We sell survey and inspection equipment from a catalogue to small survey firms, search teams and college labs.
We want our own folding quadcopter with a stabilised day and thermal camera, which one person can carry to a site and fly.

1. Volume is 200 a year. Build cost, with cameras and one battery pack, should stay under €2,800, and tooling under €10,000 in total.
2. Ready to fly, it must weigh less than 4 kg.
3. With its propellers turning, it must stay inside a 1 m square.
4. Folded, with pack and propellers on, it must go into our transport case, which is 450 × 350 × 350 mm inside, padding included. Folding and unfolding must need no tools, and no joint may open in flight.
5. It must hover for 45 minutes on one pack. The pack must charge on the six-cell, 22.2 V chargers with XT90 leads that we already sell.
6. Full thrust must be at least twice the weight, for gusts and quick stops.
7. Both cameras look the same way and are steadied on three axes. They must see from level to straight down while the aircraft pitches 20° either way, and turn at least 75° to each side.
8. The pack must change without tools and must not go in the wrong way round. Pulling it must cut all power.
9. It works outdoors in air up to 40 °C, in dust, and through a passing shower on the way home. Flying in steady rain is not required.
10. A customer must be able to repair a broken propeller in the field with one hex key.

# The design

**What the hover and the case ask for**

I start from a flying mass of 3.5 kg, which leaves half a kilogram under the limit. Each rotor then lifts 8.6 N in a hover. For 15 inch propellers the ideal power is T^1.5/√(2ρA) = 48 W each, or 190 W for four. With 13 inch ones it rises by 15%. Eighteen inch ones would save power, but with a safe 83 mm between front and rear discs they would span about 1,060 mm, outside the metre square. I take 15 inch. The spinning discs span about 874 × 845 mm, with 83 mm between front and rear discs.

Full thrust is set at 22 N a rotor. At 7,000 rpm the ideal power is 195 W. With a rotor efficiency of 0.65 that makes 300 W at the shaft, or 0.41 N m against the motor's peak of 0.45. The 0.65 is assumed; at 0.59 it takes all of that, so the stand must measure torque too. A hover at 4,400 rpm takes about 0.16 N m against 0.3 rated. The hub screws straight onto the motor's bell, so there is no reducer.

Rigid propellers fail in the case. With the arms hanging down, a 381 mm propeller in line with the arm would make the folded height 463 mm, and one across it a folded length of 570 mm. So each blade turns on its own 4 mm shoulder screw between two 7075 plates. A blade weighs about 9 g with its centre 89 mm out, so it pulls 0.009 × 0.089 × 733² ≈ 430 N at full speed. The 12 × 4 mm root, less its hole, sees about 14 MPa in tension. Concentration at the hole and bending by thrust come on top, so its fatigue is to be worked out and spin-tested before release.

**An arm joint that thrust closes**

Arms that fold sideways on upright pins are the obvious alternative. The pivots are 222 mm apart along the body, and an arm with its motor is 238 mm long, so each motor would run into the next hinge. Thrust would also rock such a joint across its clearance. I lay the pin level and let the arm drop 97°. Thrust then presses the socket's tail onto an anvil in the bracket.

The moment is 22 N × 216 mm = 4.75 N m. The tail bears about 14 mm behind the pivot, so the anvil takes some 330 N and the pin 350 N. The lock only carries the weight of the arm. It is a 4.4 mm cross pin, sprung over a 10° ramp on the tail. Such a wedge holds itself with friction above tan 5° = 0.09 on both faces. The spring gives about 3 N locked and 6 N pulled back, which is easy for two fingers on the red knobs.

The arm is a stock woven carbon tube, 16 × 14 mm. At the socket's bolt holes it sees about 34 MPa, before the holes concentrate it, even if the socket helped with nothing. Epoxy holds each end, backed by an M2.5 cross bolt. Socket, bracket and motor mount are 6061, turned or milled, which suits 800 of each a year without tooling.

The price of the drop-down fold is that the arms reach about 130 mm below the feet. Held up by hand for folding, the aircraft is easily dropped, so the case is to carry a loose block of closed-cell foam, not in the model yet, to stand it on first. The block is 145 mm high, which also clears a propeller hub left in line with its arm. Its top 3 mm are plywood, glued on, because feet of 8 × 6 mm would sink into bare foam. At 170 mm across the body and 180 mm along it, it takes all four feet, with 11 mm to spare at each side, and leaves about 8 mm to the folded arms, between which it also packs.

**Plates, covers and where the tooling money goes**

The body is two flat plates, 30 mm apart, with the hinge brackets and eight standoffs between them. As a pair they turn each arm's moment into about 170 N in their own planes. Carbon sheet would save 50 to 60 g on the larger plate. At 3.5 kg the mass limit doesn't need that, and the cost aim argues against it, so both are laser-cut from 1.9 mm aluminium. The metal also takes heat from the speed controllers and from the 5 W radio screwed to the deck.

The €10,000 decides the plastics. Moulds for the canopy, three kinds of fairing, box and door would pass it, so these are printed: covers and door in PA12 powder, the battery box in ABS filament. Only the blades are moulded, in glass-filled nylon. They number 1,600 a year in two hands, and they need two small moulds.

**Pack and leads**

Six 12 Ah pouch cells make 266 Wh in a case of 63 × 186 × 70 mm. Unbalanced cells can burn, so a keyed seven-way socket in the pack's front brings them out, and a lead in the transport case, still to be drawn, will join it to the charger's balance port. The pack slides in from behind over runners, and a key at the front stops it if it is reversed. A sprung bolt in the door snaps into a slot in the lower plate, and two foam pads press the pack home. The box carries the four feet. The centre of gravity lies about 90 mm up, so feet close under the box, 80 mm apart, would let the aircraft tip on a slope of about 24°. A fin at each corner carries its foot out instead, to 140 mm apart across the body, which holds to about 38°. The folded arms pass the feet by some 16 mm. The battery's socket hangs on rubber grommets, so the rails locate the pack and the plug follows.

A hover draws 16 A and full thrust about 72 A, through an XT90 good for 45 A steadily and 90 A in peaks. Full thrust is therefore a burst rating. Each motor's three phase leads and two lamp leads pass a grommet and run over a nylon roller on the pivot pin into the tube, with a slack loop in the bay for folding. Radio and gimbal have separate fused 12 V converters, so a short in the gimbal's flexing leads leaves the radio alive.

**Keeping the cameras steady**

The gimbal hangs from four silicone balls under the nose, with two posts to catch it if they let go. Yaw, roll and pitch each have a direct-drive motor of 0.03 N m. About 0.1 kg at 30 mm, brought to 100°/s in 0.05 s, needs 0.003 N m. Slip rings would allow endless yaw, but 75° doesn't call for it. Plain wire loops do, with a lug in an arc slot that stops the axis at 95°. A small fan draws air through the head past the cameras.

**Assembly and service**

Each arm is built complete on its hinge and screwed to the lower plate. Then come the power board with the battery's socket, the controllers, the side and tail fairings, the battery box and the nose fairing. The deck goes on with its avionics already fitted, then gimbal, canopy and propellers. The box comes off again by six screws. A motor is less convenient: its plugs lie between the plates, so the canopy and the deck's 30 screws must come out.

**Against the list**

1. Build and tooling cost: not costed; quotes for the parts and both blade moulds are needed before release.
2. Mass under 4 kg: not shown, as 3.5 kg is a starting figure. Bought units list 2.3 kg, so made parts, screws and leads must total under 1.7 kg; a first aircraft is to be weighed.
3. Metre square: met, at 874 × 845 mm.
4. Case: met, at about 310 mm high on its block and within 300 × 400 mm in plan, against 350 and 350 × 450, with the blades swung back along the arms. No tools are needed, and thrust holds the joints shut; at idle the wedge must, which a shake test has to show.
5. Hover: missed in practice. At 350 W, 266 Wh lasts 45 minutes only to an empty pack, or about 36 with a fifth kept for landing. That power also assumes 54% efficiency from pack to air. At 40% it is 475 W and 27 minutes with the same reserve. This needs a flight test before the catalogue prints a figure. The pack fills its box, so it needs cells that hold more per litre as well as per kilogram: with that reserve, 45 minutes takes 350 × 0.75 / 0.8 = 328 Wh, or 445 Wh at 40%. If no such cells give 72 A, will the buyer take a shorter hover? The voltage and connector are met; charging and balancing on our chargers are to be tested.
6. Thrust: 88 N against 34 N, or 2.6 times by calculation; to be tested on a stand.
7. Travel: met, with 115° down, 40° up and 90° to each side. At the 110° needed, the head clears its yoke by about 1 mm; at the far end by only 0.2 mm, so printed parts need checking there. Whether the front propellers enter the picture in fast forward flight depends on the lenses' field, and is to be tested.
8. Pack change, key and isolation: met. A thumb opens the door, the key stops a reversed pack 9 mm short, and nothing else feeds the aircraft.
9. Heat, dust and shower: to be tested. A sill at the chin and two drains in the box deal with water, but vents and motors are open. If the test fails, the vents need mesh and the boards a coating.
10. Broken propeller: met, with a 2 mm key, one blade at a time. The loose washers are easy to drop in grass, so spares must be added to the case.

One more weak spot is the landing. Even on the spread feet, a sideways drift at touchdown can trip the aircraft, and tipping would shatter turning blades, so it still wants fairly level ground. The drift that trips it must be worked out, and the flight controller set to land below it.

The model below still has the 266 Wh pack. Release waits for cells that hold more, for the quotes, weighing and tests listed above and a trial of the block, and for the buyer's answer if no cells serve.

design.py (build123d, millimetres) builds the pieces and their assembly, and ends with product, the parts list, where each made piece names the folder of its shop programs. Its other words: bodies: what moves as one, the first standing still; joins: how the copies of a body hold; joints: a tree, each at 0 in the pose drawn; stops: copies that meet at the end of a range; springs: their two ends; cables: drawn only; order: each copy with the way it comes from, and how far; show: about six seconds of the product at work; yearly: how many are made in a year; spec: the ratings, loads, sizes and flows of such a product; drives: what moves each axis; tools: tool points with their payload; balances: it walks, flies, swims or balances. Part 1 of 4:

FILE: design.py
"""Folding survey quadcopter with a three-axis day and thermal camera. Millimetres and degrees; the nose points to -y."""
import functools
import math

from build123d import *


# ---------------------------------------------------------------- frame
PLATE = 1.9
BAY_Z, BAY = 94.5, 30  # floor and height of the room between the plates
LOWER_Z = BAY_Z - PLATE
UPPER_Z = BAY_Z + BAY
DECK_Z = UPPER_Z + PLATE
BODY_HALF, END_HALF, END_R = 41.5, 29, 6
NOSE_Y, CHIN_Y, TAIL_Y = -170.5, -110, 148  # the lower plate stops at the chin
EAR_HALF, EAR_TIP, EAR_R, EAR_ROOT_R = 13.5, -13, 4, 8  # along the arm, from its pivot
M2_FREE, M25_FREE, M3_FREE = 2.4, 2.9, 3.4
BOLT_HOLE, M3_CLOSE = 2.6, 3.2  # close fits for M2.5 and M3
STANDOFF_FLATS = 5.5
STANDOFFS = [(s * x, y) for x, y in ((28, -97), (35.5, -32), (35.5, 32), (24, 100)) for s in (1, -1)]
SIDE_SCREW_X = 37.5
CANOPY_SCREWS = [(s * x, y) for x, y in ((34.5, -119), (SIDE_SCREW_X, 0), (32.5, 121)) for s in (1, -1)]
FAIRING_SCREWS = [(s * x, y) for x, y in ((28, -105), (35.5, -58), (35.5, 58)) for s in (1, -1)]
TAIL_SCREWS = [(29.5, 132), (-29.5, 132)]
UPPER_WINDOWS = [(0, -126, 24, 14), (0, -34, 34, 9), (0, 34, 34, 9), (0, 104, 30, 10)]  # ways for air and cables: x, y, width, length
LOWER_WINDOWS = [(0, -87, 27, 25)]  # the battery's socket drops straight through it, and its leads stay above the plate
WINDOW_R = 3.5

# ---------------------------------------------------------------- arms
PIVOT_X, PIVOT_Y, PIVOT_Z = 73.5, 111, 107
SWEEP, DIHEDRAL, FOLD = 35, 6, 97
HEADINGS = (-SWEEP, 180 + SWEEP, 180 - SWEEP, SWEEP)  # front left, front right, rear right, rear left
TUBE_D, TUBE_BORE, TUBE_RISE = 16, 14, 2  # the tube's axis passes above the pivot
TUBE_FROM, TUBE_TO, MOTOR_AT = 9, 186, 216
TUBE_SEAT = TUBE_D + 0.2  # room for the epoxy, which also parts carbon from aluminium; the cross bolts back it up

# Hinge bracket: x along the arm, z up, from the pivot
BRACKET_HALF, BRACKET_GAP = 12, 14
BRACKET_BACK, BRACKET_WALL, BRACKET_FRONT = -41, -35, -13
BRACKET_LOW, BRACKET_HIGH = BAY_Z - PIVOT_Z, UPPER_Z - PIVOT_Z
KNUCKLE_R, CHEEK_TOP, SADDLE, CUTTER_R = 6, 12, 12.7, 3.3
CHEEK_CUT, CHANNEL_END = 5.3, 18
POST_FROM, POST_TO = -21, -15
ANVIL_BACK, ANVIL_TOP, ANVIL_SCREW = -21, -5.3, -17
BRACKET_SCREWS = [(x, y) for x in (-18, -38) for y in (9.5, -9.5)]
BRACKET_THREAD, BRACKET_DRILL = 5, 6.4
CHEEK_HOLES, CHEEK_HOLE_D = [(-0.3, 7.5), (-7.4, -0.5), (-31, 7)], 3
CHEEK_WINDOW, CHEEK_WINDOW_R = [(-31, 0.6), (-31, -8), (-22, -8), (-22, -3.4), (-12.5, -3.4), (-12.5, 0.6)], 1.7
CHEEK_CHAMFER = 0.4
LEAD_HOLE_D, LEAD_HOLE_Z, BUSH_WALL, BUSH_NECK, BUSH_LIP = 10, -2, 1, 6.6, 0.7
PIVOT_D, PIVOT_PLAY, PIVOT_HEAD_D, PIVOT_HEAD, PIVOT_FLOAT = 5, 0.05, 6.5, 1, 0.1
PIVOT_THREAD, PIVOT_DRILL, PIN_CHAMFER = 7, 9, 0.3
PIVOT_GRIP, PIVOT_KNURL = 0.04, 4  # a knurl under the head, pressed into the first cheek, holds the pin while its screw is turned
ROLLER_D, ROLLER_BORE, ROLLER_LONG = 11, 5.2, 8  # the leads fold round it at three diameters
WAVE_WASHER, WAVE_ROOM = 0.5, 0.7  # DIN 137, flat and as fitted

# Lock: a sprung cross pin that wedges over the socket's tail
LOCK_X, LOCK_Z, LOCK_TRAVEL, LOCK_D, LOCK_SLOT = -13.5, 7.3, 6.5, 4.4, 4.5
LOCK_WEDGE = 10  # between the slot and the tail's ramp: dry, it locks itself and two fingers still free it
SLOT_FRONT, SLOT_BACK, SLOT_RECESS = -6.3, -25.2, 1.5
LOCK_OVERRUN = 2  # with the arm folded, the slot's end stops the pin so far ahead of its seat
LOCK_HALF, LOCK_THREAD, LOCK_DRILL = BRACKET_HALF + 0.3, 6, 7.5
GUIDE_D, GUIDE_LONG, GUIDE_HOLE, GUIDE_GRIP = 2.5, 30, 2.7, 0.02
SPRING_WIRE, SPRING_D, SPRING_COILS, SPRING_FREE = 0.45, 4.2, 14, 25
SPRING_FITTED = LOCK_X - LOCK_D / 2 - BRACKET_WALL
KNOB_D, KNOB_LONG, KNOB_WAIST, KNOB_RIM, KNOB_BORE, KNOB_FLOOR = 9.4, 8, 7.2, 1.6, 5.2, 5

# Hinge socket and motor mount: x along the tube's axis, from the pivot
SOCKET_D, SOCKET_RIM_D, SOCKET_RIM, SHOULDER, SOCKET_END = 19, 20, 2, 6.1, 30
SOCKET_BOLT, SOCKET_FLAT, SOCKET_FLAT_LONG = 17.5, 9.1, 5
SOCKET_SLOT_FROM, SOCKET_SLOT_TO, SOCKET_SLOT = 11, 26, 4
TAIL_END, TAIL_TOP, TAIL_LOW, TAIL_HALF, TAIL_GAP, SOCKET_LEAD_D = -16, 5, -7, 6.9, 8.6, 8.5
BRAKE_SEAT = 10.6  # a wave washer beside the tail holds the folded arm
COLLAR_FROM, COLLAR_TO, COLLAR_HALF, COLLAR_BEVEL, COLLAR_BOLT = 169, 188, 10.5, 5, 178
COLLAR_LEAD_D, COLLAR_LEAD_TO = 12, 191
PAD_LOW, PAD_TOP, PAD_R, PAD_LOBE_R, PAD_NECK, PAD_NECK_AT = 3, 7, 13.5, 4, 7.5, 195
PAD_BORE, PAD_VENT_D, PAD_VENT_AT = 7, 4.5, 9
PAD_SLOT, PAD_SLOT_FROM, PAD_SLOT_TO = 8, 188.5, 204
MOTOR_CIRCLE = 25  # four M3, the usual pattern of 40 mm motors
LEAD_IN = 0.4

# ---------------------------------------------------------------- motors and propellers: z from the motor's base
MOTOR_R, MOTOR_HIGH, BASE_HIGH, RING_FROM, RING_TO = 21.7, 19, 5, 5.3, 15
SLOTS, POLES, SPOKES, SHAFT_D = 18, 24, 6, 4
CORE_FROM, CORE_TO, CORE_R, HUB_SEAT_R = 6.5, 13.5, 18.6, 6.5
MOTOR_BEARINGS = (0.8, 9.5)
BOOT_FROM, BOOT_WIDE, BOOT_WALL = -27.5, 9, 0.7
HUB_R, HUB_END_R, HUB_ARM_HALF, HUB_BLOCK, HUB_THICK, HUB_SCREW = 26, 5.5, 8, (11, 21), 5, 6  # 4 mm bore, two M3 12 mm apart
HUB_WINDOW, HUB_WINDOW_AT, HUB_FILLET = (11, 5), 14, 1.7
HUB_SINK, HUB_SCREW_SINK_D = 1, 6
CAP_THICK, CAP_PAD, CAP_BOSS_D, CAP_BORE, CAP_RIB_GAP, CAP_HALF, CAP_BLOCK = 3, 2, 7, 4.1, 4.8, 2.6, (7, 9)
SHOULDER_D, SHOULDER_THREAD, SHOULDER_PLAY, BLADE_BOLT_HEAD = 4, 4, 0.03, 6
WASHER, THRUST_WASHER = 0.5, 0.8  # PTFE under the root, steel over it
ROTOR_R, ROOT_THICK, ROOT_R, PROP_PITCH = 190.5, 4, 6, 127  # 15 x 5 inch
BLADE_LONG = ROTOR_R - HUB_R
BLADE_LEAD, BLADE_TRAIL, TIP_LEAD, TIP_TRAIL, TIP_RAKE = 8.5, -24, 3, -10.5, 7
BLADE_WIDEST, NECK_END, RIB_END = 21, 9, 24
BLADE_THICK, TIP_THICK, EDGE_THICK, CAMBER, CONING = 3, 1.3, 0.5, 0.035, 0.008  # the tail keeps the least land that a mould fills
AEROFOIL = [(0, 0), (0.006, 0.22), (0.03, 0.47), (0.09, 0.75), (0.19, 0.95), (0.33, 1),  # share of the chord, share of the thickness
            (0.5, 0.84), (0.68, 0.58), (0.82, 0.38), (0.91, 0.29), (0.965, 0.22), (1, 0)]
BLADE_Z = MOTOR_HIGH + HUB_THICK + WASHER + ROOT_THICK / 2
CAP_Z = BLADE_Z + ROOT_THICK / 2 + THRUST_WASHER + WAVE_ROOM
BLADE_SHOULDER = CAP_Z + CAP_THICK - (MOTOR_HIGH + HUB_THICK - HUB_SINK)  # 10, a stock length
CLOCKWISE = (True, False, True, False)
ROTOR_POSE = (-79, -61, -25, 87)
BLADE_POSE = ((10, -12), (7, 2), (0, 0), (63, -2))
BLADE_FORWARD, BLADE_BACK = 161, 90  # where a folded blade meets the hub, and the motor

# ---------------------------------------------------------------- covers
CANOPY_WALL, CANOPY_LEAN, CANOPY_BEVEL, SHOULDER_R, ROOF = 1.6, 28, 3, 60, 30
ROOF_LINE = [(NOSE_Y, 0, 0), (-140, 20, 25), (-80, ROOF, 350), (75, ROOF, 250), (110, 25.5, 15), (TAIL_Y, 0, 0)]  # y, height, radius
EAR_LEAN, EAR_HIGH, EAR_SLOPE, EAR_BACK, EAR_EDGE_R = 12, 6, 10, -66, 2
CANOPY_SEAT, CANOPY_SINK_D = 2, 6.2
SWITCH_Y, SWITCH_D = 36, 7
FAIRING_WALL, SKIRT_Z, CHIN_HALF, CHIN_SILL, WING_END = 1.4, 110, 19, 3, -34.5
BOSS_D, BOSS_HIGH, INSERT_D, INSERT_LONG, INSERT_HOLE = 7.6, 9, 4, 5, 7
VENT_WIDE, VENT_HIGH, VENT_Z, VENT_PITCH, VENTS = 3, 12, 14.5, 6, 7
CARD_SLOT = (16, 4)

# ---------------------------------------------------------------- battery box
BOX_HALF, BOX_WALL, BOX_LOW, FLANGE_Z, BOX_REAR = 34.5, 2, 17, 84.5, 103
BOX_NOSE, BOX_NOSE_HALF, BOX_FACET, BOX_CHIN, BOX_BULGE_Z = -100, 28.5, -88, -85, 56
FLANGE_NOTCH, FLANGE_END = 23, 128  # the flange ends in a horn at each side of the door
BAND_Y, BAND_SIDE, BAND_UNDER = 90, 0.8, 2  # a band stiffens the mouth
RIB_IN, RIB_OUT, RIB_LONG = 31.5, 37, 11
LEGS = (-83.5, 82)  # clear of the box's screws and of the folded arms
FOOT_X, FOOT_HALF, LEG_WIDE, LEG_TOP, LEG_R = 70, 4, 6, 55, 1  # the feet stand wide, against tipping
BOX_SINK, BOX_SINK_D, HEAD_ROOM = 3.5, 6, 1
DRAIN_D, DRAINS = 4, [(0, -62), (0, 84)]
# The pack: six 12 Ah pouch cells on edge, 0.66 litres at 400 Wh a litre, fill the box up to the lower plate
CELLS, CELL, SWELL, PACK_WALL, PACK_HEAD = 6, (9.5, 174.5, 67), 3, 1.5, 10  # tabs, protection board and plug lie in its head
PACK = (CELLS * CELL[0] + SWELL + 2 * PACK_WALL, PACK_HEAD + CELL[1] + PACK_WALL, CELL[2] + 2 * PACK_WALL)
RUNNER_X, RUNNER_WIDE, RUNNER_HIGH, LIP_WIDE = 20, 4, 0.6, 4
PACK_Z, PACK_FRONT = BOX_LOW + BOX_WALL + RUNNER_HIGH, BOX_REAR - 1 - PACK[1]
PACK_PLAY, PACK_HEADROOM, PACK_CHAMFER, RAMP = 0.6, 0.9, 2, 8
KEY, KEY_X, PULL_LOOP = (5, 9, 6), 25, (20, 0.8, 30)  # the key stops a pack that is the wrong way round
BALANCE, BALANCE_Z, BALANCE_DEEP, BALANCE_PITCH, BALANCE_PIN = (20, 6), 50, 3, 2.5, 1  # the cells' balance socket, with sunk contacts
PLUG_Z, PLUG_DEEP, PLUG_SHROUD, PLUG_NOSE, PLUG_PITCH, PLUG_PIN = 80, 8, (21, 10.4), (18.4, 7.8), 11, 4.5  # XT90
HOLDER, HOLDER_Y, HOLDER_TOE, HOLDER_TAPER, HOLDER_EAR, PLUG_EAR = (23, 11), -92, 67, 1.5, 5, 19.5
MOUNT_HOLE, MOUNT_FLANGE_D, MOUNT_FLANGE, MOUNT_NECK = 8, 11, 1.6, 2  # rubber mounts, on which the socket follows the pack
MOUNT_SHOULDER, MOUNT_SCREW_HEAD = 6, 7
EAR_Z = BAY_Z + MOUNT_FLANGE
SHELF_Z, SHELF_THICK, SEAT_FLOAT, SEAT_LEAD_IN = 73.5, 8, (1, 0.4), 1  # the socket's toe stands in it
DOOR_THICK, DOOR_BULGE, DOOR_SHOULDER, DOOR_TOP, DOOR_PLAY = 3, 3, 84, LOWER_Z - 0.8, 0.3
DOOR_OPEN, DOOR_SWING = 97, 212.5  # about where it lies on the floor; where it meets its lugs, well past hanging
DOOR_Y, DOOR_Z, KNUCKLE_D, LUG_WIDE, LUG_REACH, DOOR_PIN_D, DOOR_PIN = BOX_REAR + DOOR_PLAY + DOOR_THICK, 16, 5.4, 8, 11, 2, 16
DOOR_PAD, DOOR_PAD_X, DOOR_PAD_Z, DOOR_PAD_SUNK = (16, 32, 4), 20, 56, 1.5

# Latch: a sprung bolt in the door, which rides under the lower plate and snaps into a slot there as the door shuts
LATCH, LATCH_BITE, LATCH_TRAVEL, LATCH_PLAY = (14, 5, 21), 3, 4, 0.3
LATCH_Y, LATCH_Z = DOOR_Y + 1.4, LOWER_Z + LATCH_BITE - LATCH[2]
LATCH_SLOT = (16, 7)  # its rear edge holds the bolt
LATCH_WALL, LATCH_CASE, THUMB, SPRING_WELL = 1.6, 20, (8, 3.5, 3), 4.8
LATCH_PIN, LATCH_PIN_UP, LATCH_PIN_SUNK = 6, 14.5, 3.5  # in the bolt's side, so that no steel faces the pack

# ---------------------------------------------------------------- gimbal
DRUM_EDGE, BOSS_BLEND = 0.4, 3
YAW_Y, PITCH_Y, EYE_Z = -148, -155, 62.5
DRUM_D, DRUM_BORE, DRUM_FLOOR, DRUM_Z, DRUM_GAP = 25.5, 22.8, 1.5, 94, 0.5
CUP_BORE, LID_D, LID, BOND_GAP = 21, 23, 1, 0.4
YAW_RANGE, YAW_SPARE, YAW_LUG, YAW_SLOT = 90, 5, 30, 3.6  # a lug in a slot keeps the leads from being wound up
PITCH_RANGE = [-115, 40]  # level to straight down, and the aircraft's own tilt beyond each
GIMBAL_MOTOR_D, GIMBAL_MOTOR, GIMBAL_BORE, GIMBAL_CIRCLE = 22, 10, 4, 11
GIMBAL_WAY, M2_SINK_D = 5, 4.3
WAY_BUSH_BORE, WAY_BUSH_COLLAR = 4, (6.5, 0.5)  # keeps the leads off the plate's edge
SOCKET, MOTOR_SOCKET_AT, SOCKET_WINDOW = (5, 3, 3), 7, (6, 4)  # of a small keyed plug, sunk by half
GIMBAL_PLATE_Z, GIMBAL_PLATE_HALF, GIMBAL_PLATE_FRONT, GIMBAL_PLATE_BACK = 110.5, 25, -165, -119
DAMPERS, DAMPER_NECK = [(x, YAW_Y + y) for x in (19, -19) for y in (-11, 11)], 5.5
DAMPER_BORE, DAMPER_LIP = 2.6, 1.2
KEEPERS, KEEPER_HOLE = [(19.5, YAW_Y), (-19.5, YAW_Y)], 6.5  # two posts hang clear through the gimbal's plate, and catch it if the balls let go
KEEPER_POST, KEEPER_WASHER = (4, 2.7, 15), (9, 3.2, 0.8)
YOKE_IN, YOKE_OUT, YOKE_ARM, YOKE_HIGH, YOKE_BAR, YOKE_BACK, YOKE_R = 25, 32.5, 4, 13, 25.5, 29.5, 17  # from the pitch axis
YOKE_SIDE, GROOVE, GROOVE_DEEP = 31.5, 3.2, 2.2
ROLL_CUP = 15  # from the yoke's back to the lid
ARM_HALF = 6
ARM_LINE = [(-141, 94), (-134, 91), (-125, 80.5), (-125, 70), (-115, 70), (-117, 79), (-123, 90), (-131, 98), (-141, 101)]
ARM_GROOVE = [(-149, 96), (-136, 95), (-128, 90), (-121, 79), (-114.5, 74), (-114.5, 68), (-108, 68), (-108, 100.5), (-149, 100.5)]
HEAD_ROWS = [(-18.5, 33.5, 38.5, 10), (-10, 39, 43.5, 12), (0, 42, 45.5, 13), (9, 40, 42.5, 13), (15, 33, 34.5, 12), (18, 24, 26, 10)]  # y, width, height, radius
HEAD_WALL, FACE, FACE_THICK, LENS_Z = 1.5, (27.5, 33.5, 7.5), 2, 9
DAY_LENS_D, THERMAL_LENS_D, LENS_RING = 9, 6.5, 1.4
LENS_D, LENS_BEZEL_D, BEZEL_WIDE, BEZEL_HIGH, ARC_R, ARC_WIDE, ARC_ANGLE = 11, 15, 1, 0.6, 10.2, 2, 52
CORE, CORE_DEEP, CORE_BARREL = 13, 9, 9
POST_D, POST_CLEAR, POST_PILOT, CAMERA_BOARD_Y, CAMERA_BOARD = 4.6, 4.5, 7, 3.5, (22, 28, 1.2)
FAN, FAN_THICK, FAN_PITCH, FAN_GAP = 25, 6, 20, 2  # it draws air in through the arcs of the face
OUTLET, OUTLET_PITCH, OUTLETS = (2, 15), 3.4, 5
TRUNNION_D, TRUNNION_BORE, TRUNNION_FLANGE_D, TRUNNION_FLANGE, TRUNNION_WALL = 8, 6, 11, 0.8, 3.5
PITCH_BEARING, SEAT_PLAY = (8, 16, 5), 0.04  # 688, both rings set in retaining compound

# ---------------------------------------------------------------- electrics
BOARD, BOARD_R, BOARD_LIFT, BOARD_SQUARE = (64, 54, 1.6), 3, 4, 30.5  # the usual 30.5 mm M3 pattern
BOARD_HOLES = [(x * BOARD_SQUARE / 2, y * BOARD_SQUARE / 2) for x in (1, -1) for y in (1, -1)]
BOARD_TOP = BAY_Z + BOARD_LIFT + BOARD[2]
PACK_PAD_X, PACK_PAD_Y, PACK_WIRE_HOLE = 5.5, -22, 4.4
ESC_PLUS_X, ESC_MINUS_X, ESC_PAD_Y, ESC_WIRE_HOLE = 27.5, 20.5, 23, 2.15
BOARD_PLUGS = {"controller": (0, 22.5), "radio": (-5.5, 15.5), "gimbal": (5.5, 15.5)}
ESC, ESC_X, ESC_Y, FIN_PITCH = (24, 34, 9), 19, 56, 3
SUPPLY_PLUG, SUPPLY_AT, PLUGGED, PLUG_PROUD, PLUG_GRIP = (10.2, 5.2), -11.5, 6, 7, 0.03  # XT30
PHASE_PLUG_D, PHASE_SLEEVE_D, PHASE_AT, PHASE_PITCH = 3.5, 5, -3, 6  # 3.5 mm bullets
CONTROLLER, CONTROLLER_PAD, CONTROLLER_ROWS = (39, 54, 16), (36, 48, 3), (4.5, 11.5)
RECEIVER, RECEIVER_Y, STAND_HIGH, STAND_WALL, STAND_SCREW = (32, 32, 10), 80, 13, 2, 20  # aft, so that its compass is far from the pack's leads
RADIO, RADIO_Y, RADIO_SCREWS = (38, 48, 15), -64, (30, 40)  # on heat paste: the deck is its heat sink
RECORDER, RECORDER_Y, RECORDER_SCREWS = (30, 30, 8), TAIL_Y - 17, (24, 14)  # under the deck; its card comes out through the tail
ANTENNA_D, ANTENNA_HIGH, ANTENNA_FOOT, ANTENNAS = 6, 22, (8, 6), [(18, -104), (-18, -104)]  # upright, so that they reach all round
# The ground sensors lie on the lower plate at its very end, behind the swing of door and bolt, and look down through it: 21 degrees all round are free
SENSOR, SENSOR_X, SENSOR_Y, SENSOR_SCREW = (24, 13, 7.5), 13, TAIL_Y - 8.2, 10
SENSOR_EYE_D, SENSOR_EYE_AFT, SENSOR_WINDOW, RANGE_EYES = 5, 2.2, 8.2, 7
GIMBAL_BOARD, GIMBAL_BOARD_Y = (24, 18, 6), -129

UP = (Align.CENTER, Align.CENTER, Align.MIN)
DOWN = (Align.CENTER, Align.CENTER, Align.MAX)


# ================================================================ sketches and places
def polar(radius, angle):
    return radius * math.cos(math.radians(angle)), radius * math.sin(math.radians(angle))


def contour(corners, plane=Plane.XY):
    """A closed outline through corners (x, y) or (x, y, radius)."""
    with BuildSketch(plane) as sketch:
        Polygon(*[corner[:2] for corner in corners], align=None)
        for x, y, *radius in corners:
            if radius and radius[0]:
                fillet(sketch.vertices().sort_by_distance((x, y, 0))[0], radius[0])
    return sketch.sketch


def both_sides(corners):
    return [*corners, *[(-x, *rest) for x, *rest in reversed(corners)]]


def rounded(size, radius, place=Pos()):
    with BuildSketch(Plane(place)) as outline:
        RectangleRounded(size[0], size[1], radius)
    return outline.sketch


def inset(sketch, wall):
    return Sketch() + offset(sketch, -wall, mode=Mode.PRIVATE)


def turned(corners):
    """A half section (radius, z), to be revolved about Z."""
    return contour(corners, Plane.XZ)


HINGES = [Pos(math.copysign(PIVOT_X, polar(1, a)[0]), math.copysign(PIVOT_Y, polar(1, a)[1]), PIVOT_Z) * Rot(0, 0, a) for a in HEADINGS]
TUBE = Rot(0, -DIHEDRAL, 0) * Pos(0, 0, TUBE_RISE)
ARMS = [hinge * TUBE for hinge in HINGES]
MOTORS = [arm * Pos(MOTOR_AT, 0, PAD_TOP) for arm in ARMS]
ROTORS = [motor * Rot(0, 0, angle) for motor, angle in zip(MOTORS, ROTOR_POSE)]
BLADE_PIVOTS = [rotor * Rot(0, 0, side) * Pos(HUB_R, 0, BLADE_Z) for rotor in ROTORS for side in (0, 180)]
BLADES = [pivot * Rot(0, 0, BLADE_POSE[k // 2][k % 2]) for k, pivot in enumerate(BLADE_PIVOTS)]
MOTOR_HOLES = [polar(MOTOR_CIRCLE / 2, angle) for angle in (45, 135, 225, 315)]
HUB_HOLES = [(0, HUB_SCREW), (0, -HUB_SCREW)]
GIMBAL_HOLES = [polar(GIMBAL_CIRCLE / 2, angle) for angle in (30, 150, 270)]
PLUG_EARS = [(PLUG_EAR, 0), (-PLUG_EAR, 0)]
MOUNT_HOLES = [(x, HOLDER_Y) for x, _ in PLUG_EARS]


def at(place, x=0, y=0, z=0):
    return list((place * Pos(x, y, z)).position)


def along(place, x=0, y=0, z=0):
    return list(Vector(at(place, x, y, z)) - place.position)


def on_ear(x, y, end=1):
    """A point of the rear left ear, given along and across its arm; end = -1 gives the front one."""
    u, v, _ = at(HINGES[3], x, y)
    return u, end * v


def ear_root(y):
    """Where the ear's edge at y meets the body's side."""
    return (BODY_HALF - on_ear(0, y)[0]) / math.cos(math.radians(SWEEP))


SHOULDER_Y = on_ear(ear_root(EAR_HALF), EAR_HALF)[1]
CHIN_X = BODY_HALF - (BODY_HALF - END_HALF) * (CHIN_Y + SHOULDER_Y) / (NOSE_Y + SHOULDER_Y)
HINGE_HOLES = [tuple(at(hinge, x, y)[:2]) for hinge in HINGES for x, y in BRACKET_SCREWS]
ANVIL_HOLES = [tuple(at(hinge, ANVIL_SCREW)[:2]) for hinge in HINGES]
BOX_SCREWS = [*ANVIL_HOLES, (SIDE_SCREW_X, 0), (-SIDE_SCREW_X, 0)]
SENSOR_EARS = [(SENSOR_SCREW, 0), (-SENSOR_SCREW, 0)]
SENSOR_HOLES = [(middle + x, SENSOR_Y) for middle in (SENSOR_X, -SENSOR_X) for x, _ in SENSOR_EARS]
STAND_HOLES = [(STAND_SCREW, RECEIVER_Y), (-STAND_SCREW, RECEIVER_Y)]


def four(size, y=0):
    return [(a * size[0] / 2, y + b * size[1] / 2) for a in (1, -1) for b in (1, -1)]


def ear_corners(end):
    corners = [(*on_ear(ear_root(-EAR_HALF), -EAR_HALF, end), EAR_ROOT_R), (*on_ear(EAR_TIP, -EAR_HALF, end), EAR_R),
               (*on_ear(EAR_TIP, EAR_HALF, end), EAR_R), (BODY_HALF, end * SHOULDER_Y, EAR_R / 2)]
    return corners[::end]


@functools.cache
def upper_outline():
    return contour(both_sides([(END_HALF, NOSE_Y, END_R), *ear_corners(-1), *ear_corners(1), (END_HALF, TAIL_Y, END_R)]))


@functools.cache
def lower_outline():
    return contour(both_sides([(CHIN_X, CHIN_Y, EAR_R / 2), *ear_corners(-1), *ear_corners(1), (END_HALF, TAIL_Y, END_R)]))


# ================================================================ frame plates
UPPER_HOLES = {M2_FREE: four(RADIO_SCREWS, RADIO_Y) + four(RECORDER_SCREWS, RECORDER_Y) + ANTENNAS, M25_FREE: HINGE_HOLES + KEEPERS,
               M3_FREE: STANDOFFS + CANOPY_SCREWS + FAIRING_SCREWS + STAND_HOLES, DAMPER_NECK: DAMPERS}
LOWER_HOLES = {M2_FREE: SENSOR_HOLES, M25_FREE: HINGE_HOLES, M3_FREE: STANDOFFS + BOX_SCREWS + TAIL_SCREWS + BOARD_HOLES,
               MOUNT_HOLE: MOUNT_HOLES, SENSOR_WINDOW: [(SENSOR_X, SENSOR_Y + SENSOR_EYE_AFT)]}
GIMBAL_PLATE_HOLES = {M2_FREE: [(x, YAW_Y + y) for x, y in GIMBAL_HOLES], GIMBAL_WAY: [(0, YAW_Y)], DAMPER_NECK: DAMPERS, KEEPER_HOLE: KEEPERS}


def flat_plate(outline, holes, openings):
    with BuildPart() as plate:
        extrude(outline, PLATE)
        for diameter, places in holes.items():
            with Locations(*places):
                Hole(diameter / 2)
        for opening in openings:
            extrude(opening, PLATE, mode=Mode.SUBTRACT)
    return plate.part


def plate_windows(windows):
    return [rounded(size, WINDOW_R, Pos(x, y)) for x, y, *size in windows]


def make_upper_plate():
    return flat_plate(upper_outline(), UPPER_HOLES, plate_windows(UPPER_WINDOWS))


def lower_openings():
    """For the battery's socket, the door's bolt and the range sensor's two eyes."""
    with BuildSketch() as eyes, Locations((-SENSOR_X, SENSOR_Y + SENSOR_EYE_AFT)):
        SlotCenterToCenter(RANGE_EYES, SENSOR_WINDOW)
    catch = LATCH_Y + LATCH[1] / 2 + LATCH_PLAY
    return [*plate_windows(LOWER_WINDOWS), rounded(LATCH_SLOT, 1, Pos(0, catch - LATCH_SLOT[1] / 2)), eyes.sketch]


def make_lower_plate():
    return flat_plate(lower_outline(), LOWER_HOLES, lower_openings())


def gimbal_plate_outline():
    waist = DAMPERS[1][1] + DAMPER_NECK
    return contour(both_sides([(GIMBAL_PLATE_HALF, GIMBAL_PLATE_FRONT, END_R), (GIMBAL_PLATE_HALF, waist, END_R), (GIMBAL_BOARD[0] / 2 + 1, GIMBAL_PLATE_BACK, EAR_R)]))


def yaw_slot():
    """Round the front of the yaw axis; its ends stop the drum's lug a little past the working range."""
    radius = (DRUM_D + DRUM_BORE) / 4
    half = YAW_RANGE + YAW_SPARE + YAW_LUG / 2 - math.degrees(YAW_SLOT / 2 / radius)
    with BuildSketch() as slot:
        SlotArc(Edge.make_circle(radius, Plane((0, YAW_Y, 0), x_dir=(0, 1, 0)), 180 - half, 180 + half), YAW_SLOT)
    return slot.sketch


def socket_window(place):
    """Over the socket in the back of a gimbal motor."""
    return rounded(SOCKET_WINDOW, 1, place * Pos(0, MOTOR_SOCKET_AT))


def make_gimbal_plate():
    return flat_plate(gimbal_plate_outline(), GIMBAL_PLATE_HOLES, [yaw_slot(), socket_window(Pos(0, YAW_Y))])


# ================================================================ covers
def canopy_body(wall):
    """The long faceted hump, from the deck up; with a wall, the room inside it."""
    plan = contour(both_sides([(END_HALF, NOSE_Y), (BODY_HALF, -SHOULDER_Y, SHOULDER_R), (BODY_HALF, SHOULDER_Y, SHOULDER_R), (END_HALF, TAIL_Y)]))
    side = contour([*ROOF_LINE, (TAIL_Y, -ROOF), (NOSE_Y, -ROOF)], Plane.YZ)
    if wall:
        plan, side = inset(plan, wall / math.cos(math.radians(CANOPY_LEAN))), inset(side, wall)
    with BuildPart() as hump:
        extrude(plan, ROOF + 1, taper=CANOPY_LEAN)
        extrude(side, BODY_HALF + 1, both=True, mode=Mode.INTERSECT)
        roof = hump.faces().filter_by(lambda face: abs(face.normal_at().X) < 0.01 and face.normal_at().Z > 0.1)
        chamfer([edge for face in roof for edge in face.edges() if abs((edge @ 0).Y - (edge @ 1).Y) > 0.5], CANOPY_BEVEL)
    return hump.part


@functools.cache
def canopy_ear(wall):
    """The cover of one hinge, in the hinge's own directions."""
    half, tip = EAR_HALF - wall, EAR_TIP - wall
    top = Plane((EAR_TIP, 0, EAR_HIGH - wall), z_dir=(math.tan(math.radians(EAR_SLOPE)), 0, 1))
    with BuildPart() as ear:
        extrude(contour([(EAR_BACK, -half), (tip, -half, EAR_R), (tip, half, EAR_R), (EAR_BACK, half)]), ROOF / 2 + 1, taper=EAR_LEAN)
        split(bisect_by=top, keep=Keep.BOTTOM)
        if not wall:
            fillet(ear.faces().filter_by(top)[0].edges().sort_by(Axis.X)[1:], EAR_EDGE_R)
    return ear.part


def make_canopy():
    ears = [Pos(0, 0, -PIVOT_Z) * hinge for hinge in HINGES]
    outside = canopy_body(0).fuse(*[place * canopy_ear(0) for place in ears])
    with BuildPart() as bosses:
        with Locations(*CANOPY_SCREWS):
            Cylinder(CANOPY_SINK_D / 2 + CANOPY_WALL, ROOF, align=UP)
    room = canopy_body(CANOPY_WALL).fuse(*[place * canopy_ear(CANOPY_WALL) for place in ears]) - bosses.part
    with BuildPart() as canopy:
        add(outside)
        add(room, mode=Mode.SUBTRACT)
        extrude(upper_outline(), ROOF + 1, mode=Mode.INTERSECT)
        with Locations(*CANOPY_SCREWS):
            Cylinder(M3_FREE / 2, CANOPY_SEAT, align=UP, mode=Mode.SUBTRACT)
            with Locations((0, 0, CANOPY_SEAT)):
                Cylinder(CANOPY_SINK_D / 2, ROOF, align=UP, mode=Mode.SUBTRACT)
        with Locations(*HINGE_HOLES):  # room for the hinge screws' heads
            Cylinder(M25_FREE - 0.3, CANOPY_SEAT - 0.3, align=UP, mode=Mode.SUBTRACT)
        with Locations((0, SWITCH_Y, ROOF)):
            Hole(SWITCH_D / 2 + 0.15, 2 * CANOPY_WALL)
    return canopy.part


def fairing_wall(outline, keep):
    """The stretch of the wall round the bay that lies inside the polygon keep."""
    with BuildPart() as wall:
        extrude(outline, BAY)
        extrude(inset(outline, FAIRING_WALL), BAY, mode=Mode.SUBTRACT)
        extrude(contour(keep), BAY, mode=Mode.INTERSECT)
    return wall.part


def insert_bosses(places, low, high):
    with BuildPart() as bosses:
        with Locations(*[(x, y, low) for x, y in places]):
            Cylinder(BOSS_D / 2, high - low, align=UP)
    return bosses.part


def insert_holes(places, z, align):
    with BuildPart() as holes:
        with Locations(*[(x, y, z) for x, y in places]):
            Cylinder(INSERT_D / 2, INSERT_HOLE, align=align)
    return holes.part


def make_side_fairing():
    wing = [on_ear(WING_END, -EAR_HALF - 1), on_ear(WING_END, -BRACKET_HALF + 1)]
    keep = [(BODY_HALF - 4, -wing[1][1]), *[(x, -y) for x, y in wing[::-1]], *wing, (BODY_HALF - 4, wing[1][1])]
    short = FAIRING_SCREWS[2::2]
    with BuildPart() as fairing:
        add(fairing_wall(upper_outline(), keep))
        add(insert_bosses([(SIDE_SCREW_X, 0)], 0, BAY))
        add(insert_bosses(short, BAY - BOSS_HIGH, BAY))
        with Locations(*[(x, y, BAY) for x, y in short]):
            Box(BODY_HALF - short[0][0] - FAIRING_WALL / 2, BOSS_D - 2, BOSS_HIGH, align=(Align.MIN, Align.CENTER, Align.MAX))
        add(insert_holes([(SIDE_SCREW_X, 0), *short], BAY, DOWN), mode=Mode.SUBTRACT)
        add(insert_holes([(SIDE_SCREW_X, 0)], 0, UP), mode=Mode.SUBTRACT)
    return fairing.part


def end_keep(end, far):
    """All that lies beyond the two hinge brackets at one end of the body."""
    edge = BRACKET_HALF + 0.2
    return both_sides([(BODY_HALF + 0.5, far), (BODY_HALF + 0.5, on_ear(ear_root(edge), edge, end)[1] + end * 0.4), on_ear(BRACKET_BACK, edge, end)])


def make_nose_fairing():
    skirt, bosses = SKIRT_Z - BAY_Z, CANOPY_SCREWS[:2] + FAIRING_SCREWS[:2]
    with BuildPart() as fairing:
        add(fairing_wall(upper_outline(), end_keep(-1, NOSE_Y - 1)))
        with Locations((0, CHIN_Y, 0)):  # the chin's bulkhead; its opening takes in air and the gimbal's leads, and the sill keeps water off the floor
            Box(3 * BODY_HALF, -NOSE_Y, skirt, align=(Align.CENTER, Align.MAX, Align.MIN), mode=Mode.SUBTRACT)
            Box(2 * CHIN_X - FAIRING_WALL, FAIRING_WALL, BAY, align=(Align.CENTER, Align.MIN, Align.MIN))
        with Locations((0, CHIN_Y, CHIN_SILL)):
            Box(2 * CHIN_HALF, 4 * FAIRING_WALL, skirt - CHIN_SILL, align=UP, mode=Mode.SUBTRACT)
        fillet(fairing.edges().filter_by(Axis.Z).filter_by(lambda edge: math.hypot(abs(edge.center().X) - CHIN_X, edge.center().Y - CHIN_Y) < 0.1), FAIRING_WALL - 0.2)
        add(insert_bosses(bosses, BAY - BOSS_HIGH, BAY))
        add(insert_holes(bosses, BAY, DOWN), mode=Mode.SUBTRACT)
    return fairing.part


def make_tail_fairing():
    with BuildPart() as fairing:
        add(fairing_wall(upper_outline(), end_keep(1, TAIL_Y + 1)))
        add(insert_bosses(CANOPY_SCREWS[4:], BAY - BOSS_HIGH, BAY))
        add(insert_bosses(TAIL_SCREWS, 0, BOSS_HIGH))
        add(insert_holes(CANOPY_SCREWS[4:], BAY, DOWN), mode=Mode.SUBTRACT)
        add(insert_holes(TAIL_SCREWS, 0, UP), mode=Mode.SUBTRACT)
        with BuildSketch(Plane.XZ.offset(-TAIL_Y)):
            with Locations((0, VENT_Z)), GridLocations(VENT_PITCH, 0, VENTS, 1):
                SlotOverall(VENT_HIGH, VENT_WIDE, rotation=90)
            with Locations((0, BAY - RECORDER[2] / 2)):
                SlotOverall(*CARD_SLOT)
        extrude(amount=FAIRING_WALL, mode=Mode.SUBTRACT)
    return fairing.part


# ================================================================ battery box
def box_body(wall):
    """The trough with its bulged, faceted front; with a wall, the room inside, open at the rear."""
    rear, top = (FLANGE_END, LOWER_Z) if wall else (BOX_REAR, LOWER_Z - 2.5)
    facet = Vector(BOX_HALF - wall, BOX_FACET + wall / 4)
    beyond = facet + (Vector(BOX_NOSE_HALF - wall / 2, BOX_NOSE + wall) - facet) * 2
    plan = both_sides([(beyond.X, beyond.Y), (facet.X, facet.Y), (facet.X, rear)])
    with BuildPart() as body:
        with BuildSketch(Plane.YZ):
            with BuildLine():
                front = Polyline((BOX_CHIN + wall / 2, BOX_LOW + wall), (rear, BOX_LOW + wall), (rear, top), (BOX_NOSE + wall, top), (BOX_NOSE + wall, BOX_BULGE_Z))
                TangentArc(front @ 1, front @ 0, tangent=(0, -1))
            make_face()
        extrude(amount=BOX_HALF + 1, both=True)
        extrude(contour(plan), top, mode=Mode.INTERSECT)
    return body.part


def box_leg(side, y):
    """A corner rib, and the fin that carries its foot out sideways."""
    middle = (RIB_IN + RIB_OUT) / 2
    fin = [(middle, BOX_LOW + 3), (middle, LEG_TOP), (FOOT_X + FOOT_HALF, 0, LEG_R), (FOOT_X - FOOT_HALF, 0, LEG_R)]
    with BuildPart() as leg:
        extrude(rounded((RIB_OUT - RIB_IN, RIB_LONG), LEG_R, Pos(side * middle, y, BOX_LOW)), FLANGE_Z + 1 - BOX_LOW)
        extrude(contour([(side * x, *rest) for x, *rest in fin], Plane.XZ.offset(-y)), LEG_WIDE / 2, both=True)
    return leg.part


def box_flange():
    """The tray under the lower plate: a rim, a floor and a pad at each screw."""
    high = LOWER_Z - FLANGE_Z
    with BuildSketch(Plane.XY.offset(FLANGE_Z)) as outline:
        add(lower_outline())
        with Locations((0, BOX_NOSE)):
            Rectangle(2 * FLANGE_NOTCH, BAY, align=(Align.CENTER, Align.MAX), mode=Mode.SUBTRACT)
        with Locations((0, FLANGE_END)):
            Rectangle(2 * BODY_HALF, TAIL_Y, align=(Align.CENTER, Align.MIN), mode=Mode.SUBTRACT)
    with BuildPart() as flange:
        extrude(outline.sketch, high)
        extrude(Pos(0, 0, BOX_WALL) * inset(outline.sketch, BOX_WALL), high, mode=Mode.SUBTRACT)
        with Locations(*[(x, y, FLANGE_Z) for x, y in ANVIL_HOLES]):
            Cylinder(BOSS_D / 2 + 0.1, high, align=UP)
        with Locations((SIDE_SCREW_X, 0, FLANGE_Z), (-SIDE_SCREW_X, 0, FLANGE_Z)):
            Box(2 * (BODY_HALF - SIDE_SCREW_X), BOX_SINK_D + 2 * BOX_WALL, high, align=UP)
    return flange.part


def box_band():
    """Round the sides and the floor of the mouth, with a sloped front edge."""
    with BuildPart() as band:
        for y, side, under in ((BAND_Y, 0, 0), (BAND_Y + BAND_UNDER, BAND_SIDE, BAND_UNDER), (BOX_REAR, BAND_SIDE, BAND_UNDER)):
            add(contour(both_sides([(BOX_HALF + side, BOX_LOW - under), (BOX_HALF + side, FLANGE_Z + 1)]), Plane.XZ.offset(-y)).faces())
        loft(ruled=True)
    return band.part


def box_shelf():
    """From wall to wall across the nose. It stops the pack, and its seat takes the socket's toe as the box slides up: the front wall backs the socket, and the bar behind holds it as the pack is pulled."""
    wide, long = HOLDER[0] + 2 * SEAT_FLOAT[0], HOLDER[1] + 2 * SEAT_FLOAT[1]
    with BuildPart() as shelf:
        with Locations((0, PACK_FRONT, SHELF_Z)):
            Box(2 * BOX_HALF, PACK_FRONT - BOX_NOSE, SHELF_THICK, align=(Align.CENTER, Align.MAX, Align.MAX))
        with Locations((0, HOLDER_Y, SHELF_Z)):
            Box(wide, long, SHELF_THICK, align=DOWN, mode=Mode.SUBTRACT)
        chamfer(shelf.faces().sort_by(Axis.Z)[-1].inner_wires()[0].edges(), SEAT_LEAD_IN)
        add(box_body(BOX_WALL / 2), mode=Mode.INTERSECT)
    return shelf.part


def box_mouth():
    """The funnel that ramps the rear ends of runners, rails and lips."""
    with BuildPart() as mouth:
        for y, half, low, high in ((BOX_REAR - RAMP, PACK[0] / 2 + PACK_PLAY, PACK_Z, PACK_Z + PACK[2] + PACK_HEADROOM), (BOX_REAR, BOX_HALF - BOX_WALL, BOX_LOW + BOX_WALL, LOWER_Z - 1.2)):
            add(contour(both_sides([(half, low), (half, high)]), Plane.XZ.offset(-y)).faces())
        loft(ruled=True)
    return mouth.part


def make_battery_box():
    inner, guide, lip = BOX_HALF - BOX_WALL, PACK[0] / 2 + PACK_PLAY, PACK_Z + PACK[2] + PACK_HEADROOM
    with BuildPart() as box:
        add(box_flange())
        add(box_body(0))
        add(box_band())
        for side in (1, -1):
            for y in LEGS:
                add(box_leg(side, y))
        add(box_body(BOX_WALL), mode=Mode.SUBTRACT)
        # Runners, rails and key that guide the pack, and the shelf of its socket
        with Locations((RUNNER_X, PACK_FRONT, PACK_Z), (-RUNNER_X, PACK_FRONT, PACK_Z)):
            Box(RUNNER_WIDE, BOX_REAR - PACK_FRONT, RUNNER_HIGH, align=(Align.CENTER, Align.MIN, Align.MAX))
        for side in (1, -1):
            for rail in ([(inner + 1, PACK_Z + 6), (guide, PACK_Z + 6), (guide, PACK_Z + 10), (inner + 1, PACK_Z + 10)],
                         [(BOX_HALF, lip - 6), (guide, lip - 6), (guide, lip), (guide - LIP_WIDE, lip), (guide - LIP_WIDE, LOWER_Z), (BOX_HALF, LOWER_Z)]):
                extrude(contour([(side * x, z) for x, z in rail], Plane.XZ.offset(-PACK_FRONT)), BOX_REAR - PACK_FRONT, dir=(0, 1, 0))
        with Locations((KEY_X, PACK_FRONT, PACK_Z + KEY[2])):
            Box(KEY[0], KEY[1], KEY[2] + RUNNER_HIGH, align=(Align.CENTER, Align.MIN, Align.MAX))
        add(box_shelf())
        # Lugs of the door
        for side in (1, -1):
            with BuildSketch(Plane.YZ.offset(side * (BOX_HALF - LUG_WIDE / 2))):
                with Locations((DOOR_Y, DOOR_Z)):
                    Circle(KNUCKLE_D / 2)
                    Rectangle(LUG_REACH, KNUCKLE_D, align=(Align.MAX, Align.CENTER))
                    Circle((DOOR_PIN_D + DOOR_PLAY) / 2, mode=Mode.SUBTRACT)
            extrude(amount=LUG_WIDE / 2, both=True)
        add(box_mouth(), mode=Mode.SUBTRACT)
        for places, d in ((HINGE_HOLES, 2.5), (STANDOFFS, 3)):  # room for the heads of the frame's screws
            with Locations(*[(x, y, LOWER_Z) for x, y in places]):
                Cylinder((BUTTON_HEADS[d][0] + HEAD_ROOM) / 2, CANOPY_SEAT, align=DOWN, mode=Mode.SUBTRACT)
        with Locations(*[(x, y, BOX_LOW) for x, y in DRAINS]):
            Cylinder(DRAIN_D / 2, BOX_WALL, align=UP, mode=Mode.SUBTRACT)
        with Locations(*[(x, y, FLANGE_Z) for x, y in BOX_SCREWS]):
            Cylinder(BOX_SINK_D / 2, BOX_SINK, align=UP, mode=Mode.SUBTRACT)
            Cylinder(M3_FREE / 2, LOWER_Z - FLANGE_Z, align=UP, mode=Mode.SUBTRACT)
        with Locations(*[(side * (SIDE_SCREW_X + BOX_SINK_D / 2), 0, FLANGE_Z) for side in (1, -1)]):  # the side screws' sinks are open outward
            Box(BOX_SINK_D, BOX_SINK_D, BOX_SINK, align=UP, mode=Mode.SUBTRACT)
    return box.part

def make_battery_door():
    """About its hinge: the outer face lies at y = 0."""
    low, top, barrel = KNUCKLE_D / 2 + 0.5, DOOR_TOP - DOOR_Z, BOX_HALF - LUG_WIDE - DOOR_PLAY
    shoulder, neck = DOOR_SHOULDER - DOOR_Z, BOX_HALF - BOX_WALL - 2 * DOOR_PLAY  # the neck stands between the flange's horns
    bolt_y, bolt_z = LATCH_Y - DOOR_Y, LATCH_Z - DOOR_Z
    case, seat, floor = bolt_y + LATCH[1] / 2 + LATCH_PLAY + LATCH_WALL, bolt_z - SPRING_FITTED, bolt_z - LATCH_TRAVEL - LATCH_PLAY
    with BuildPart() as door:
        extrude(contour(both_sides([(barrel, 0), (barrel, low), (BOX_HALF, low), (BOX_HALF, shoulder, 1.5), (neck, shoulder), (neck, top, DOOR_THICK)]), Plane.XZ), DOOR_THICK)
        Cylinder(KNUCKLE_D / 2, 2 * barrel, rotation=(0, 90, 0))
        with BuildSketch(Plane.XZ), Locations((0, (shoulder + 2 * low) / 2)):
            RectangleRounded(2 * BOX_HALF - 2, shoulder - 2 * low - 2, END_R)
        extrude(amount=DOOR_BULGE, dir=(0, 1, 0), taper=40)
        with BuildSketch(Plane.XZ.offset(DOOR_THICK)), Locations((0, DOOR_PAD_Z - DOOR_Z)), GridLocations(2 * DOOR_PAD_X, 0, 2, 1):
            Rectangle(DOOR_PAD[0] + 1, DOOR_PAD[1] + 1)
        extrude(amount=-DOOR_PAD_SUNK, mode=Mode.SUBTRACT)
        with Locations((barrel, 0, 0), (-barrel, 0, 0)):
            Cylinder((DOOR_PIN_D + DOOR_PLAY) / 2, 2 * (DOOR_PIN - LUG_WIDE + 0.5), rotation=(0, 90, 0), mode=Mode.SUBTRACT)
        # The latch's case: a channel for the bolt, a window for its thumb piece, a well for its spring, and a slot whose ends stop its pin
        extrude(contour([(0, top), (0, seat - case), (case, seat, case), (case, top)], Plane.YZ), LATCH_CASE / 2, both=True)
        with Locations((0, bolt_y, floor)):
            Box(LATCH[0] + 2 * LATCH_PLAY, LATCH[1] + 2 * LATCH_PLAY, top, align=UP, mode=Mode.SUBTRACT)
            Box(THUMB[0] + 2 * LATCH_PLAY, case, top, align=(Align.CENTER, Align.MIN, Align.MIN), mode=Mode.SUBTRACT)
            Cylinder(SPRING_WELL / 2, floor - seat, align=DOWN, mode=Mode.SUBTRACT)
        with BuildSketch(Plane.YZ), Locations((bolt_y, bolt_z + LATCH_PIN_UP - LATCH_TRAVEL / 2)):
            SlotOverall(LATCH_TRAVEL + DOOR_PIN_D, DOOR_PIN_D + 2 * LATCH_PLAY, rotation=90)
        extrude(amount=LATCH_CASE / 2, mode=Mode.SUBTRACT)
    return door.part


def make_door_latch():
    """On its foot. The bevel faces the box, and the thumb piece away from it."""
    half = LATCH[1] / 2
    with BuildPart() as latch:
        extrude(contour([(half, 0), (half, LATCH[2]), (LATCH_BITE - half, LATCH[2]), (-half, LATCH[2] - LATCH_BITE), (-half, 0)], Plane.YZ), LATCH[0] / 2, both=True)
        with Locations((0, half, 0)):
            Box(*THUMB, align=(Align.CENTER, Align.MIN, Align.MIN))
        with Locations((LATCH[0] / 2, 0, LATCH_PIN_UP)):
            Cylinder((DOOR_PIN_D + DOOR_PLAY) / 2, 2 * LATCH_PIN_SUNK, rotation=(0, 90, 0), mode=Mode.SUBTRACT)
    return latch.part


def foam_pad(size):
    with BuildPart() as pad:
        extrude(rounded(size, EAR_R), size[2])
    return pad.part


def make_door_pad():
    return foam_pad(DOOR_PAD)


def make_controller_pad():
    return foam_pad(CONTROLLER_PAD)


def make_receiver_stand():
    with BuildPart() as stand:
        with Locations((0, 0, STAND_HIGH)):
            Box(2 * STAND_SCREW, RECEIVER[1], STAND_WALL, align=DOWN)
        with GridLocations(2 * STAND_SCREW - STAND_WALL, 0, 2, 1):
            Box(STAND_WALL, RECEIVER[1], STAND_HIGH, align=UP)
        feet = [(STAND_SCREW, 0), (-STAND_SCREW, 0)]
        add(insert_bosses(feet, 0, BOSS_HIGH))
        add(insert_holes(feet, 0, UP), mode=Mode.SUBTRACT)
    return stand.part


# ================================================================ folding hinge
def bracket_outline():
    """The cheek, seen from the side. Its nose leans with the open arm."""
    lean = math.tan(math.radians(DIHEDRAL))
    nose = lambda z: KNUCKLE_R / math.cos(math.radians(DIHEDRAL)) - z * lean
    return [(BRACKET_BACK, BRACKET_LOW), (BRACKET_FRONT, BRACKET_LOW), (BRACKET_FRONT, -KNUCKLE_R, CUTTER_R), (nose(-KNUCKLE_R), -KNUCKLE_R, KNUCKLE_R),
            (nose(CHEEK_TOP), CHEEK_TOP, 2), (-3.5, CHEEK_TOP, CUTTER_R), (-5.5, CHEEK_TOP - 1, CUTTER_R), (POST_TO, CHEEK_TOP - 1, CUTTER_R), (POST_TO, BRACKET_HIGH),
            (POST_FROM, BRACKET_HIGH), (POST_FROM, SADDLE, CUTTER_R), (BRACKET_WALL, SADDLE, CUTTER_R), (BRACKET_WALL, BRACKET_HIGH), (BRACKET_BACK, BRACKET_HIGH)]


def lock_slot(back, front, plane=Plane.XY):
    with BuildSketch(plane) as slot, Locations(((front + back) / 2, LOCK_Z)):
        SlotCenterToCenter(front - back, LOCK_SLOT)
    return slot.sketch


def cheek_window(plane=Plane.XY):
    return contour([(x, z, CHEEK_WINDOW_R) for x, z in CHEEK_WINDOW], plane)


def bracket_pocket(back, front, plane=Plane.XY):
    """A stretch of the room between the cheeks."""
    half = BRACKET_GAP / 2
    return contour([(back, -half, CUTTER_R), (front, -half, CUTTER_R), (front, half, CUTTER_R), (back, half, CUTTER_R)], plane)


LOCK_STOPS = LOCK_X - LOCK_TRAVEL + (LOCK_SLOT - LOCK_D) / 2, LOCK_X + LOCK_OVERRUN


def make_hinge_bracket():
    with BuildPart() as bracket:
        extrude(contour(bracket_outline(), Plane.XZ), BRACKET_HALF, both=True)
        extrude(bracket_pocket(BRACKET_WALL, CHANNEL_END, Plane.XY.offset(ANVIL_TOP)), BAY, mode=Mode.SUBTRACT)
        for back, front in ((BRACKET_WALL, ANVIL_BACK), (BRACKET_FRONT, CHANNEL_END)):  # openings behind and ahead of the anvil
            extrude(bracket_pocket(back, front), BAY, both=True, mode=Mode.SUBTRACT)
        extrude(lock_slot(*LOCK_STOPS, Plane.XZ), BRACKET_HALF, both=True, mode=Mode.SUBTRACT)
        for side in (1, -1):
            face = Plane.XZ.offset(side * BRACKET_HALF)
            extrude(lock_slot(SLOT_BACK, SLOT_FRONT, face), -side * SLOT_RECESS, mode=Mode.SUBTRACT)
            extrude(cheek_window(face), -side * CHEEK_CUT, mode=Mode.SUBTRACT)
            chamfer([edge for wire in bracket.faces().sort_by(Axis.Y)[0 if side > 0 else -1].inner_wires() for edge in wire.edges()], CHEEK_CHAMFER)
        with BuildSketch(Plane.XZ):
            Circle(PIVOT_D / 2)
            with Locations(*CHEEK_HOLES):
                Circle(CHEEK_HOLE_D / 2)
        extrude(amount=BRACKET_HALF, both=True, mode=Mode.SUBTRACT)
        with BuildSketch(Plane.YZ.offset(BRACKET_BACK)):
            with Locations((0, LEAD_HOLE_Z)):
                Circle(LEAD_HOLE_D / 2)
            with Locations((0, LOCK_Z)):
                Circle(GUIDE_HOLE / 2)
        extrude(amount=BRACKET_WALL - BRACKET_BACK + CUTTER_R, mode=Mode.SUBTRACT)
        for z, align in ((BRACKET_HIGH, DOWN), (BRACKET_LOW, UP)):  # M2.5 for the plates
            with Locations(*[(x, y, z) for x, y in BRACKET_SCREWS]):
                Cylinder(2.5 / 2, BRACKET_THREAD, align=align, mode=Mode.SUBTRACT)
                Cylinder(2.05 / 2, BRACKET_DRILL, align=align, mode=Mode.SUBTRACT)
        with Locations((ANVIL_SCREW, 0, BRACKET_LOW)):  # M3 for the battery box
            Cylinder(3 / 2, ANVIL_TOP - BRACKET_LOW, align=UP, mode=Mode.SUBTRACT)
    return bracket.part


def socket_section():
    """Radius and length of the turned barrel, from its shoulder to its mouth."""
    rim, waist = SOCKET_RIM_D / 2, SOCKET_D / 2
    return [(rim, SHOULDER), (rim, SHOULDER + SOCKET_RIM), (waist, SHOULDER + SOCKET_RIM + 1.5), (waist, SOCKET_END - SOCKET_RIM - 1.5),
            (rim, SOCKET_END - SOCKET_RIM), (rim, SOCKET_END - LEAD_IN), (rim - LEAD_IN, SOCKET_END)]


def socket_flat(side):
    """The seat of the cross bolt's head or nut, seen from the side."""
    half = SOCKET_FLAT_LONG / 2 + CUTTER_R
    return [(SOCKET_BOLT - half, side * TUBE_D), (SOCKET_BOLT - half, side * SOCKET_FLAT, CUTTER_R), (SOCKET_BOLT + half, side * SOCKET_FLAT, CUTTER_R), (SOCKET_BOLT + half, side * TUBE_D)]


def anvil_line(x):
    """Height of the tail's underside, which lies on the anvil when the arm is open."""
    return ANVIL_TOP / math.cos(math.radians(DIHEDRAL)) - x * math.tan(math.radians(DIHEDRAL)) - TUBE_RISE


def ramp_line(x):
    """Height of the tail's upper side, where the lock pin wedges on it."""
    pin_x, _, pin_z = at(TUBE.inverse(), LOCK_X, 0, LOCK_Z)
    slope = math.radians(LOCK_WEDGE - DIHEDRAL)
    return pin_z - LOCK_D / 2 / math.cos(slope) + (x - pin_x) * math.tan(slope)


def lead_way(plane=Plane.XY):
    """The way from the fork into the tube, as high as the tube's bore."""
    half = TAIL_GAP / 2
    return contour([(y, z, CUTTER_R) for y, z in both_sides([(half, -half), (half, TUBE_BORE / 2)])], plane)


BRAKE_Y = BRACKET_GAP / 2 - WAVE_ROOM


def socket_slot(plane=Plane.XY):
    with BuildSketch(plane) as slot, Locations(((SOCKET_SLOT_FROM + SOCKET_SLOT_TO) / 2, 0)):
        SlotOverall(SOCKET_SLOT_TO - SOCKET_SLOT_FROM, SOCKET_SLOT)
    return slot.sketch


def make_hinge_socket():
    seat, lead = TUBE_SEAT / 2, SOCKET_LEAD_D / 2
    bore = [(seat + LEAD_IN, SOCKET_END), (seat, SOCKET_END - LEAD_IN), (seat, TUBE_FROM), (lead, TUBE_FROM), (lead, SHOULDER)]
    with BuildPart() as socket:
        revolve(contour([(x, r) for r, x in socket_section() + bore]), Axis.X)
        with Locations(*[(TAIL_END, side * (TAIL_HALF + TAIL_GAP / 2) / 2, TAIL_LOW) for side in (1, -1)]):  # the forked tail
            Box(SHOULDER - TAIL_END, TAIL_HALF - TAIL_GAP / 2, TAIL_TOP - TAIL_LOW, align=(Align.MIN, Align.CENTER, Align.MIN))
        for line, beyond in ((anvil_line, -TUBE_D), (ramp_line, TUBE_D)):
            extrude(contour([(TAIL_END, line(TAIL_END)), (TAIL_END, beyond), (0, beyond), (0, line(0))], Plane.XZ), TUBE_D, both=True, mode=Mode.SUBTRACT)
        extrude(lead_way(Plane.YZ), TUBE_FROM, dir=(1, 0, 0), mode=Mode.SUBTRACT)
        with Locations((0, BRAKE_Y, 0)):
            Box(BRAKE_SEAT, WAVE_ROOM, TUBE_D, align=(Align.CENTER, Align.MIN, Align.CENTER), mode=Mode.SUBTRACT)
        with Locations((0, 0, -TUBE_RISE)):
            Cylinder(PIVOT_D / 2, TUBE_D, rotation=(90, 0, 0), mode=Mode.SUBTRACT)
        extrude(socket_slot(Plane.XZ), TUBE_D, both=True, mode=Mode.SUBTRACT)
        for side in (1, -1):
            extrude(contour(socket_flat(side), Plane.XZ), TUBE_D, both=True, mode=Mode.SUBTRACT)
        with Locations((SOCKET_BOLT, 0, 0)):
            Hole(BOLT_HOLE / 2)
    return socket.part


PIVOT_LONG = 2 * BRACKET_HALF + PIVOT_FLOAT


def pivot_section():
    """Radius and length of the pin, from its end to its head."""
    shank, knurl, head = (PIVOT_D - PIVOT_PLAY) / 2, (PIVOT_D + PIVOT_GRIP) / 2, PIVOT_HEAD_D / 2
    return [(shank - PIN_CHAMFER, PIVOT_LONG), (shank, PIVOT_LONG - PIN_CHAMFER), (shank, PIVOT_KNURL + PIN_CHAMFER), (knurl, PIVOT_KNURL), (knurl, 0), (head, 0), (head, -PIVOT_HEAD)]


def make_pivot_pin():
    """Under its head at z = 0; an M3 screw and a washer close the other end."""
    with BuildPart() as pin:
        revolve(turned([(0, PIVOT_LONG), *pivot_section(), (0, -PIVOT_HEAD)]))
        with Locations((0, 0, PIVOT_LONG)):
            Hole(3 / 2, PIVOT_THREAD)
            Hole(2.5 / 2, PIVOT_DRILL)
    return pin.part


def make_lock_pin():
    with BuildPart() as pin:
        Cylinder(LOCK_D / 2, 2 * LOCK_HALF)
        chamfer(pin.edges().filter_by(GeomType.CIRCLE), PIN_CHAMFER)
        for z, align in ((LOCK_HALF, DOWN), (-LOCK_HALF, UP)):  # M2.5 for the knobs
            with Locations((0, 0, z)):
                Cylinder(2.5 / 2, LOCK_THREAD, align=align, mode=Mode.SUBTRACT)
                Cylinder(2.05 / 2, LOCK_DRILL, align=align, mode=Mode.SUBTRACT)
        Cylinder((GUIDE_D - GUIDE_GRIP) / 2, 2 * LOCK_D, rotation=(0, 90, 0), mode=Mode.SUBTRACT)
    return pin.part
